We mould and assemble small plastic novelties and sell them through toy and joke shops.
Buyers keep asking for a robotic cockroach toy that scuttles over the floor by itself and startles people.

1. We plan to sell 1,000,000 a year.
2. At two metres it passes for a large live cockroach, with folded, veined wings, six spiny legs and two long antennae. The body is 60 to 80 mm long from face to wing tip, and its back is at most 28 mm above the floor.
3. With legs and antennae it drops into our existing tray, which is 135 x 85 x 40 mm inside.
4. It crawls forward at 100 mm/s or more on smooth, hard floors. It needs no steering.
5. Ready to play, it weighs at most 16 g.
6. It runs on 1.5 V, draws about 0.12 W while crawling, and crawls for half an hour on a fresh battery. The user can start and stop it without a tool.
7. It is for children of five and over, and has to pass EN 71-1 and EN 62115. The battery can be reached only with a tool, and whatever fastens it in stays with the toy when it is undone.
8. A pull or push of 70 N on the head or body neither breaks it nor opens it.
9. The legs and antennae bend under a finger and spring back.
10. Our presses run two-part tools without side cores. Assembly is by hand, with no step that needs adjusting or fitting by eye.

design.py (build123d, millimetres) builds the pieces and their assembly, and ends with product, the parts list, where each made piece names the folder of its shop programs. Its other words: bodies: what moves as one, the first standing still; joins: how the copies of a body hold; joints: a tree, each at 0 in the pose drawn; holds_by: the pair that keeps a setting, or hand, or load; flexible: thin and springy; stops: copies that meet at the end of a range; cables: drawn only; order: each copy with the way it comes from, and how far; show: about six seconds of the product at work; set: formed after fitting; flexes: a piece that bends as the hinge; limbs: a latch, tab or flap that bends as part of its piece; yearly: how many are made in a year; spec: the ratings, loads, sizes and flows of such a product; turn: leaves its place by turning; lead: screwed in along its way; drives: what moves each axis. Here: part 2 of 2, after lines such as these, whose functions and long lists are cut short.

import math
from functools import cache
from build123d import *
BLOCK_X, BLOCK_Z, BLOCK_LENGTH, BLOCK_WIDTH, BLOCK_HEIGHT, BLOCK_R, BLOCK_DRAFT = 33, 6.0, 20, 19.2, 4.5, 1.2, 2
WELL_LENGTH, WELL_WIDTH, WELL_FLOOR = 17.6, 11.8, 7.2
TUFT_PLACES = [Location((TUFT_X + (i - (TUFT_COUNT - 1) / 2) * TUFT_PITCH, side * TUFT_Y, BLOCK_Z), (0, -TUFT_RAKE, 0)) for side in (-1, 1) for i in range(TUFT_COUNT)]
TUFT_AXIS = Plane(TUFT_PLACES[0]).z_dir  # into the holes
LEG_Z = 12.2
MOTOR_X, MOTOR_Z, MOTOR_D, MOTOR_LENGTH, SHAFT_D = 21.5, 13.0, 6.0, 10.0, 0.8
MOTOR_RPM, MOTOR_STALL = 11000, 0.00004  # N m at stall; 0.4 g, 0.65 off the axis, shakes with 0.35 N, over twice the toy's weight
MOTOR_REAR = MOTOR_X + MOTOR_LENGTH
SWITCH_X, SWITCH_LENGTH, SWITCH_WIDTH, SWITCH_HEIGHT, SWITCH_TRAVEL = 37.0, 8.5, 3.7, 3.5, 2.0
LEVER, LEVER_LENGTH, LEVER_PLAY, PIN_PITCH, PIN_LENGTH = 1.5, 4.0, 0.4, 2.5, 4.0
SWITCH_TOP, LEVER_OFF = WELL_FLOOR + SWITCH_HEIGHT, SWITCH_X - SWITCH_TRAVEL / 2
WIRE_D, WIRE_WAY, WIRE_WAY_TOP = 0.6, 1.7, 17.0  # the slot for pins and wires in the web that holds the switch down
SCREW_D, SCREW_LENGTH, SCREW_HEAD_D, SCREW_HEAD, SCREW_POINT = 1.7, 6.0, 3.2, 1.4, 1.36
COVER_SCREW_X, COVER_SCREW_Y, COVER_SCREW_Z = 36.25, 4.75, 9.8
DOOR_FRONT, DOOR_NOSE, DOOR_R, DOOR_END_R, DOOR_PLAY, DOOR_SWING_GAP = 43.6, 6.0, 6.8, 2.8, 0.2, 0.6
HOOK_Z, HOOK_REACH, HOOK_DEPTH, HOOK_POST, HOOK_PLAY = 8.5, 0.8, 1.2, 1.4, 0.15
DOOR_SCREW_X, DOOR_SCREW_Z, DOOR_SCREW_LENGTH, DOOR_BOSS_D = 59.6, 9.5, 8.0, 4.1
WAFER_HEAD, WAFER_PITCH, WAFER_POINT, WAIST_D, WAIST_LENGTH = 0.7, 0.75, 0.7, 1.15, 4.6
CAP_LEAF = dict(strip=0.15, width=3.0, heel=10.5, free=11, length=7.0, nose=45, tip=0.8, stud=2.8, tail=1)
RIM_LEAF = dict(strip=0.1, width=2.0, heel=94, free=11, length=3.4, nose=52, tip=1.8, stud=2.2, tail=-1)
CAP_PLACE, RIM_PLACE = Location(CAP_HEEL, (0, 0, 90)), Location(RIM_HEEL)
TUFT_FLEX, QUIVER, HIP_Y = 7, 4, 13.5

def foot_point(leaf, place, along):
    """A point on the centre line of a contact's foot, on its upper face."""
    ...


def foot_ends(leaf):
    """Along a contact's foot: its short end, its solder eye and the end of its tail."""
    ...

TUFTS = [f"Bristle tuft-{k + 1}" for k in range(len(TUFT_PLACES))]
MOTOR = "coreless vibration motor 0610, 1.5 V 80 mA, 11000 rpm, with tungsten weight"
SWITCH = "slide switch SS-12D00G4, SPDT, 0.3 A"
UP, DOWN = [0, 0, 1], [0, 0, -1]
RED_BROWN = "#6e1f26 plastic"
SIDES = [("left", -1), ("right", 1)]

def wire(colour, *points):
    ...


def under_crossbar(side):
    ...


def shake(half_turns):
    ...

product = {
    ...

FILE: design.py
    "pieces": {
        "Belly": {"folder": "belly", "material": "ABS", "finish": "#7d1f2b plastic", "set": True},
        "Inner cover": {"folder": "inner_cover", "material": "ABS", "finish": "#7d1f2b plastic"},
        "Wing shell": {"folder": "wing_shell", "material": "ABS", "finish": "translucent #6b252b plastic"},
        "Neck shield": {"folder": "neck_shield", "material": "ABS", "finish": "#7d2a30 plastic"},
        "Antennae": {"folder": "antennae", "material": "TPE", "finish": RED_BROWN},
        "Leg frame": {"folder": "leg_frame", "material": "TPE", "finish": RED_BROWN},
        "Cell door": {"folder": "cell_door", "material": "ABS", "finish": "#7d1f2b plastic"},
        "Cell contact": {"folder": "cell_contact", "material": "spring steel", "finish": "nickel", "flexible": True},
        "Rim contact": {"folder": "rim_contact", "material": "spring steel", "finish": "nickel", "flexible": True},
        "Bristle tuft": {"bought": "nylon brush filament 0.15 black, tuft of 76 ends on an anchor wire", "material": "PA6", "finish": "#16151f plastic", "grams": 0.015,
                         "flexible": True},
        "Motor case": {"bought": MOTOR, "material": "steel", "finish": "nickel", "grams": 1.05},
        "Motor rotor": {"bought": MOTOR, "material": "copper", "finish": "copper", "grams": 0.25},
        "Eccentric weight": {"bought": MOTOR, "material": "tungsten alloy", "finish": "steel", "grams": 0.4},
        "Switch case": {"bought": SWITCH, "material": "steel", "finish": "nickel", "grams": 0.27},
        "Switch lever": {"bought": SWITCH, "material": "PA6", "finish": "black plastic", "grams": 0.03},
        "Cell": {"bought": "LR44 alkaline button cell 1.5 V 110 mAh", "material": "steel", "finish": "nickel", "grams": 1.9},
        "Cover screw": {"bought": "TAPPING 1.7x6"},
        "Door screw": {"bought": "captive thread-forming screw 1.7 x 8 for battery doors, wafer head", "material": "steel", "finish": "nickel", "grams": 0.1,
                       "threads": [{"male": True, "d": SCREW_D, "pitch": -WAFER_PITCH, "from": [0, 0, -WAIST_LENGTH], "to": [0, 0, -DOOR_SCREW_LENGTH]}]},
    },
    "bodies": {"body": ["Belly-1"], "rotor": ["Motor rotor-1", "Eccentric weight-1"], "lever": ["Switch lever-1"],
               **{f"tuft {k + 1}": [name] for k, name in enumerate(TUFTS)}},
    "joints": [
        {"name": "motor", "type": "hinge", "on": "body", "moves": "rotor", "at": [MOTOR_X, 0, MOTOR_Z], "axis": [1, 0, 0]},
        # Off is forward. The switch's own sprung slider keeps each setting.
        {"name": "switch", "type": "slide", "on": "body", "moves": "lever", "at": [LEVER_OFF, 0, WELL_FLOOR], "axis": [1, 0, 0], "range": [0, SWITCH_TRAVEL],
         "holds_by": ["Switch case-1", "Switch lever-1"]},
        *[{"name": f"tuft {k + 1}", "type": "hinge", "on": "body", "moves": f"tuft {k + 1}", "at": list(place.position), "axis": [0, -1, 0], "range": [0, TUFT_FLEX], "flexes": TUFTS[k]}
          for k, place in enumerate(TUFT_PLACES)],
    ],
    "drives": [{"joint": "motor", "by": ["Motor case-1", "Motor rotor-1"], "rated": MOTOR_STALL / 3, "peak": MOTOR_STALL, "speed": MOTOR_RPM * 6, "brake": False}],
    "stops": [{"joint": "switch", "at": at, "between": ["Switch lever-1", "Switch case-1"]} for at in (0, SWITCH_TRAVEL)],
    "joins": [*[[name, "Belly-1", "press"] for name in TUFTS], ["Belly-1", "Cell contact-1", "stake"], ["Belly-1", "Rim contact-1", "stake"],
              ["Neck shield-1", "Belly-1", "glue"], ["Wing shell-1", "Inner cover-1", "glue"]],
    "limbs": [*[{"name": f"{hand} legs", "of": "Leg frame-1", "box": [[5, min(side * HIP_Y, side * 40), -1], [80, max(side * HIP_Y, side * 40), 20]],
                 "at": [BLOCK_X, side * HIP_Y, LEG_Z], "axis": [side, 0, 0], "range": [0, QUIVER]} for hand, side in SIDES],
              *[{"name": f"{hand} antenna", "of": "Antennae-1", "box": [[-45, min(0, side * 22), 13], [-1.5, max(0, side * 22), 40]],
                 "at": [-1.5, side * 3.1, 16.1], "axis": [0, 0, 1], "range": [-QUIVER, QUIVER]} for hand, side in SIDES]],
    # One rail: the LR44 cell, 1.5 V, 80 mA running and 120 mA at the start. There is no driver, sensor, board or fuse, and the switch is the only stop.
    # Rim contact (plus) - yellow wire - switch's rear pin; switch's middle pin - red lead - motor - blue lead - cell contact (minus).
    # All wires are 32 AWG. They pass through the cover's web and under the leg frame's crossbar, and a dab of glue on the motor's cap relieves its leads
    "cables": [
        wire("red", ((MOTOR_REAR, -1.3, MOTOR_Z + 1.2), (1, 0, 0)), ((SWITCH_X - PIN_PITCH, -0.6, SWITCH_TOP + 3.2), (1, 0.15, -0.2)), ((SWITCH_X, -0.25, SWITCH_TOP + 2.5), (1, 0.4, -0.4))),
        wire("yellow", ((SWITCH_X + PIN_PITCH, -0.25, SWITCH_TOP + 1.6), (0, -1, -0.1)), *under_crossbar(-1), ((44, -7.1, 16.5), (0.1, 0, 1)),
             (foot_point(RIM_LEAF, RIM_PLACE, foot_ends(RIM_LEAF)[1]) + (0, 0, WIRE_D / 2), (0.5, 0.85, -0.1))),
        wire("blue", ((MOTOR_REAR, 1.3, MOTOR_Z + 1.2), (1, 0, 0)), ((COVER_SCREW_X, 0.4, SWITCH_TOP + 4.6), (1, 0, -0.15)), *under_crossbar(1),
             (foot_point(CAP_LEAF, CAP_PLACE, foot_ends(CAP_LEAF)[1]), (0, 0, 1)))],
    # Motor, switch and both contacts are soldered into one loop on a jig beforehand, so that no iron comes near the studs
    "order": [
        {"group": "tufted belly", "steps": [{"put": ["Belly-1"]}, {"put": TUFTS, "from": list(-TUFT_AXIS), "travel": 8}]},
        {"put": ["Cell contact-1", "Rim contact-1"]},  # in the staking jig
        {"put": ["@tufted belly"], "from": DOWN, "travel": 15},
        {"put": ["Switch case-1", "Switch lever-1"], "from": UP, "travel": 20},
        {"put": ["Motor case-1", "Motor rotor-1", "Eccentric weight-1"], "from": UP, "travel": 15},
        {"put": ["Leg frame-1"], "from": UP, "travel": 25},
        {"put": ["Inner cover-1"], "from": UP, "travel": 15},
        {"put": ["Cover screw-1", "Cover screw-2"], "from": DOWN, "travel": 18},
        {"put": ["Wing shell-1"], "from": UP, "travel": 15},
        {"put": ["Antennae-1"], "from": UP, "travel": 15},
        {"put": ["Neck shield-1"], "from": UP, "travel": 25},  # the wing shell's V squares it up
        {"put": ["Cell-1"], "from": DOWN, "travel": 20},
        {"put": ["Cell door-1"], "turn": {"at": [DOOR_FRONT, 0, HOOK_Z], "axis": [0, 1, 0], "angle": 15}, "path": [[1.1, 0, -0.3], [0, 0, -10]]},
        # The screw forms its way through the door and on into the boss, and is captive from then on
        {"put": ["Door screw-1"], "from": DOWN, "travel": 12, "lead": WAFER_PITCH, "at": [DOOR_SCREW_X, 0, DOOR_SCREW_Z]},
    ],
    # Each turn of the weight bends the raked tufts once and throws the toy forward, and it coasts to the next: 0.75 a turn, about 140 mm a second.
    "show": [{"move": {"switch": SWITCH_TRAVEL}, "seconds": 0.5},
             *[{"move": shake(k), "seconds": 0.25, "steady": True} for k in range(1, 21)],
             {"move": {"switch": 0, "left antenna": 0, "right antenna": 0}, "seconds": 0.5}],
    "spec": {"size": [120, 70, None], "grams": 12, "volts": 1.5, "watts": 0.12, "run_hours": 0.5},
}
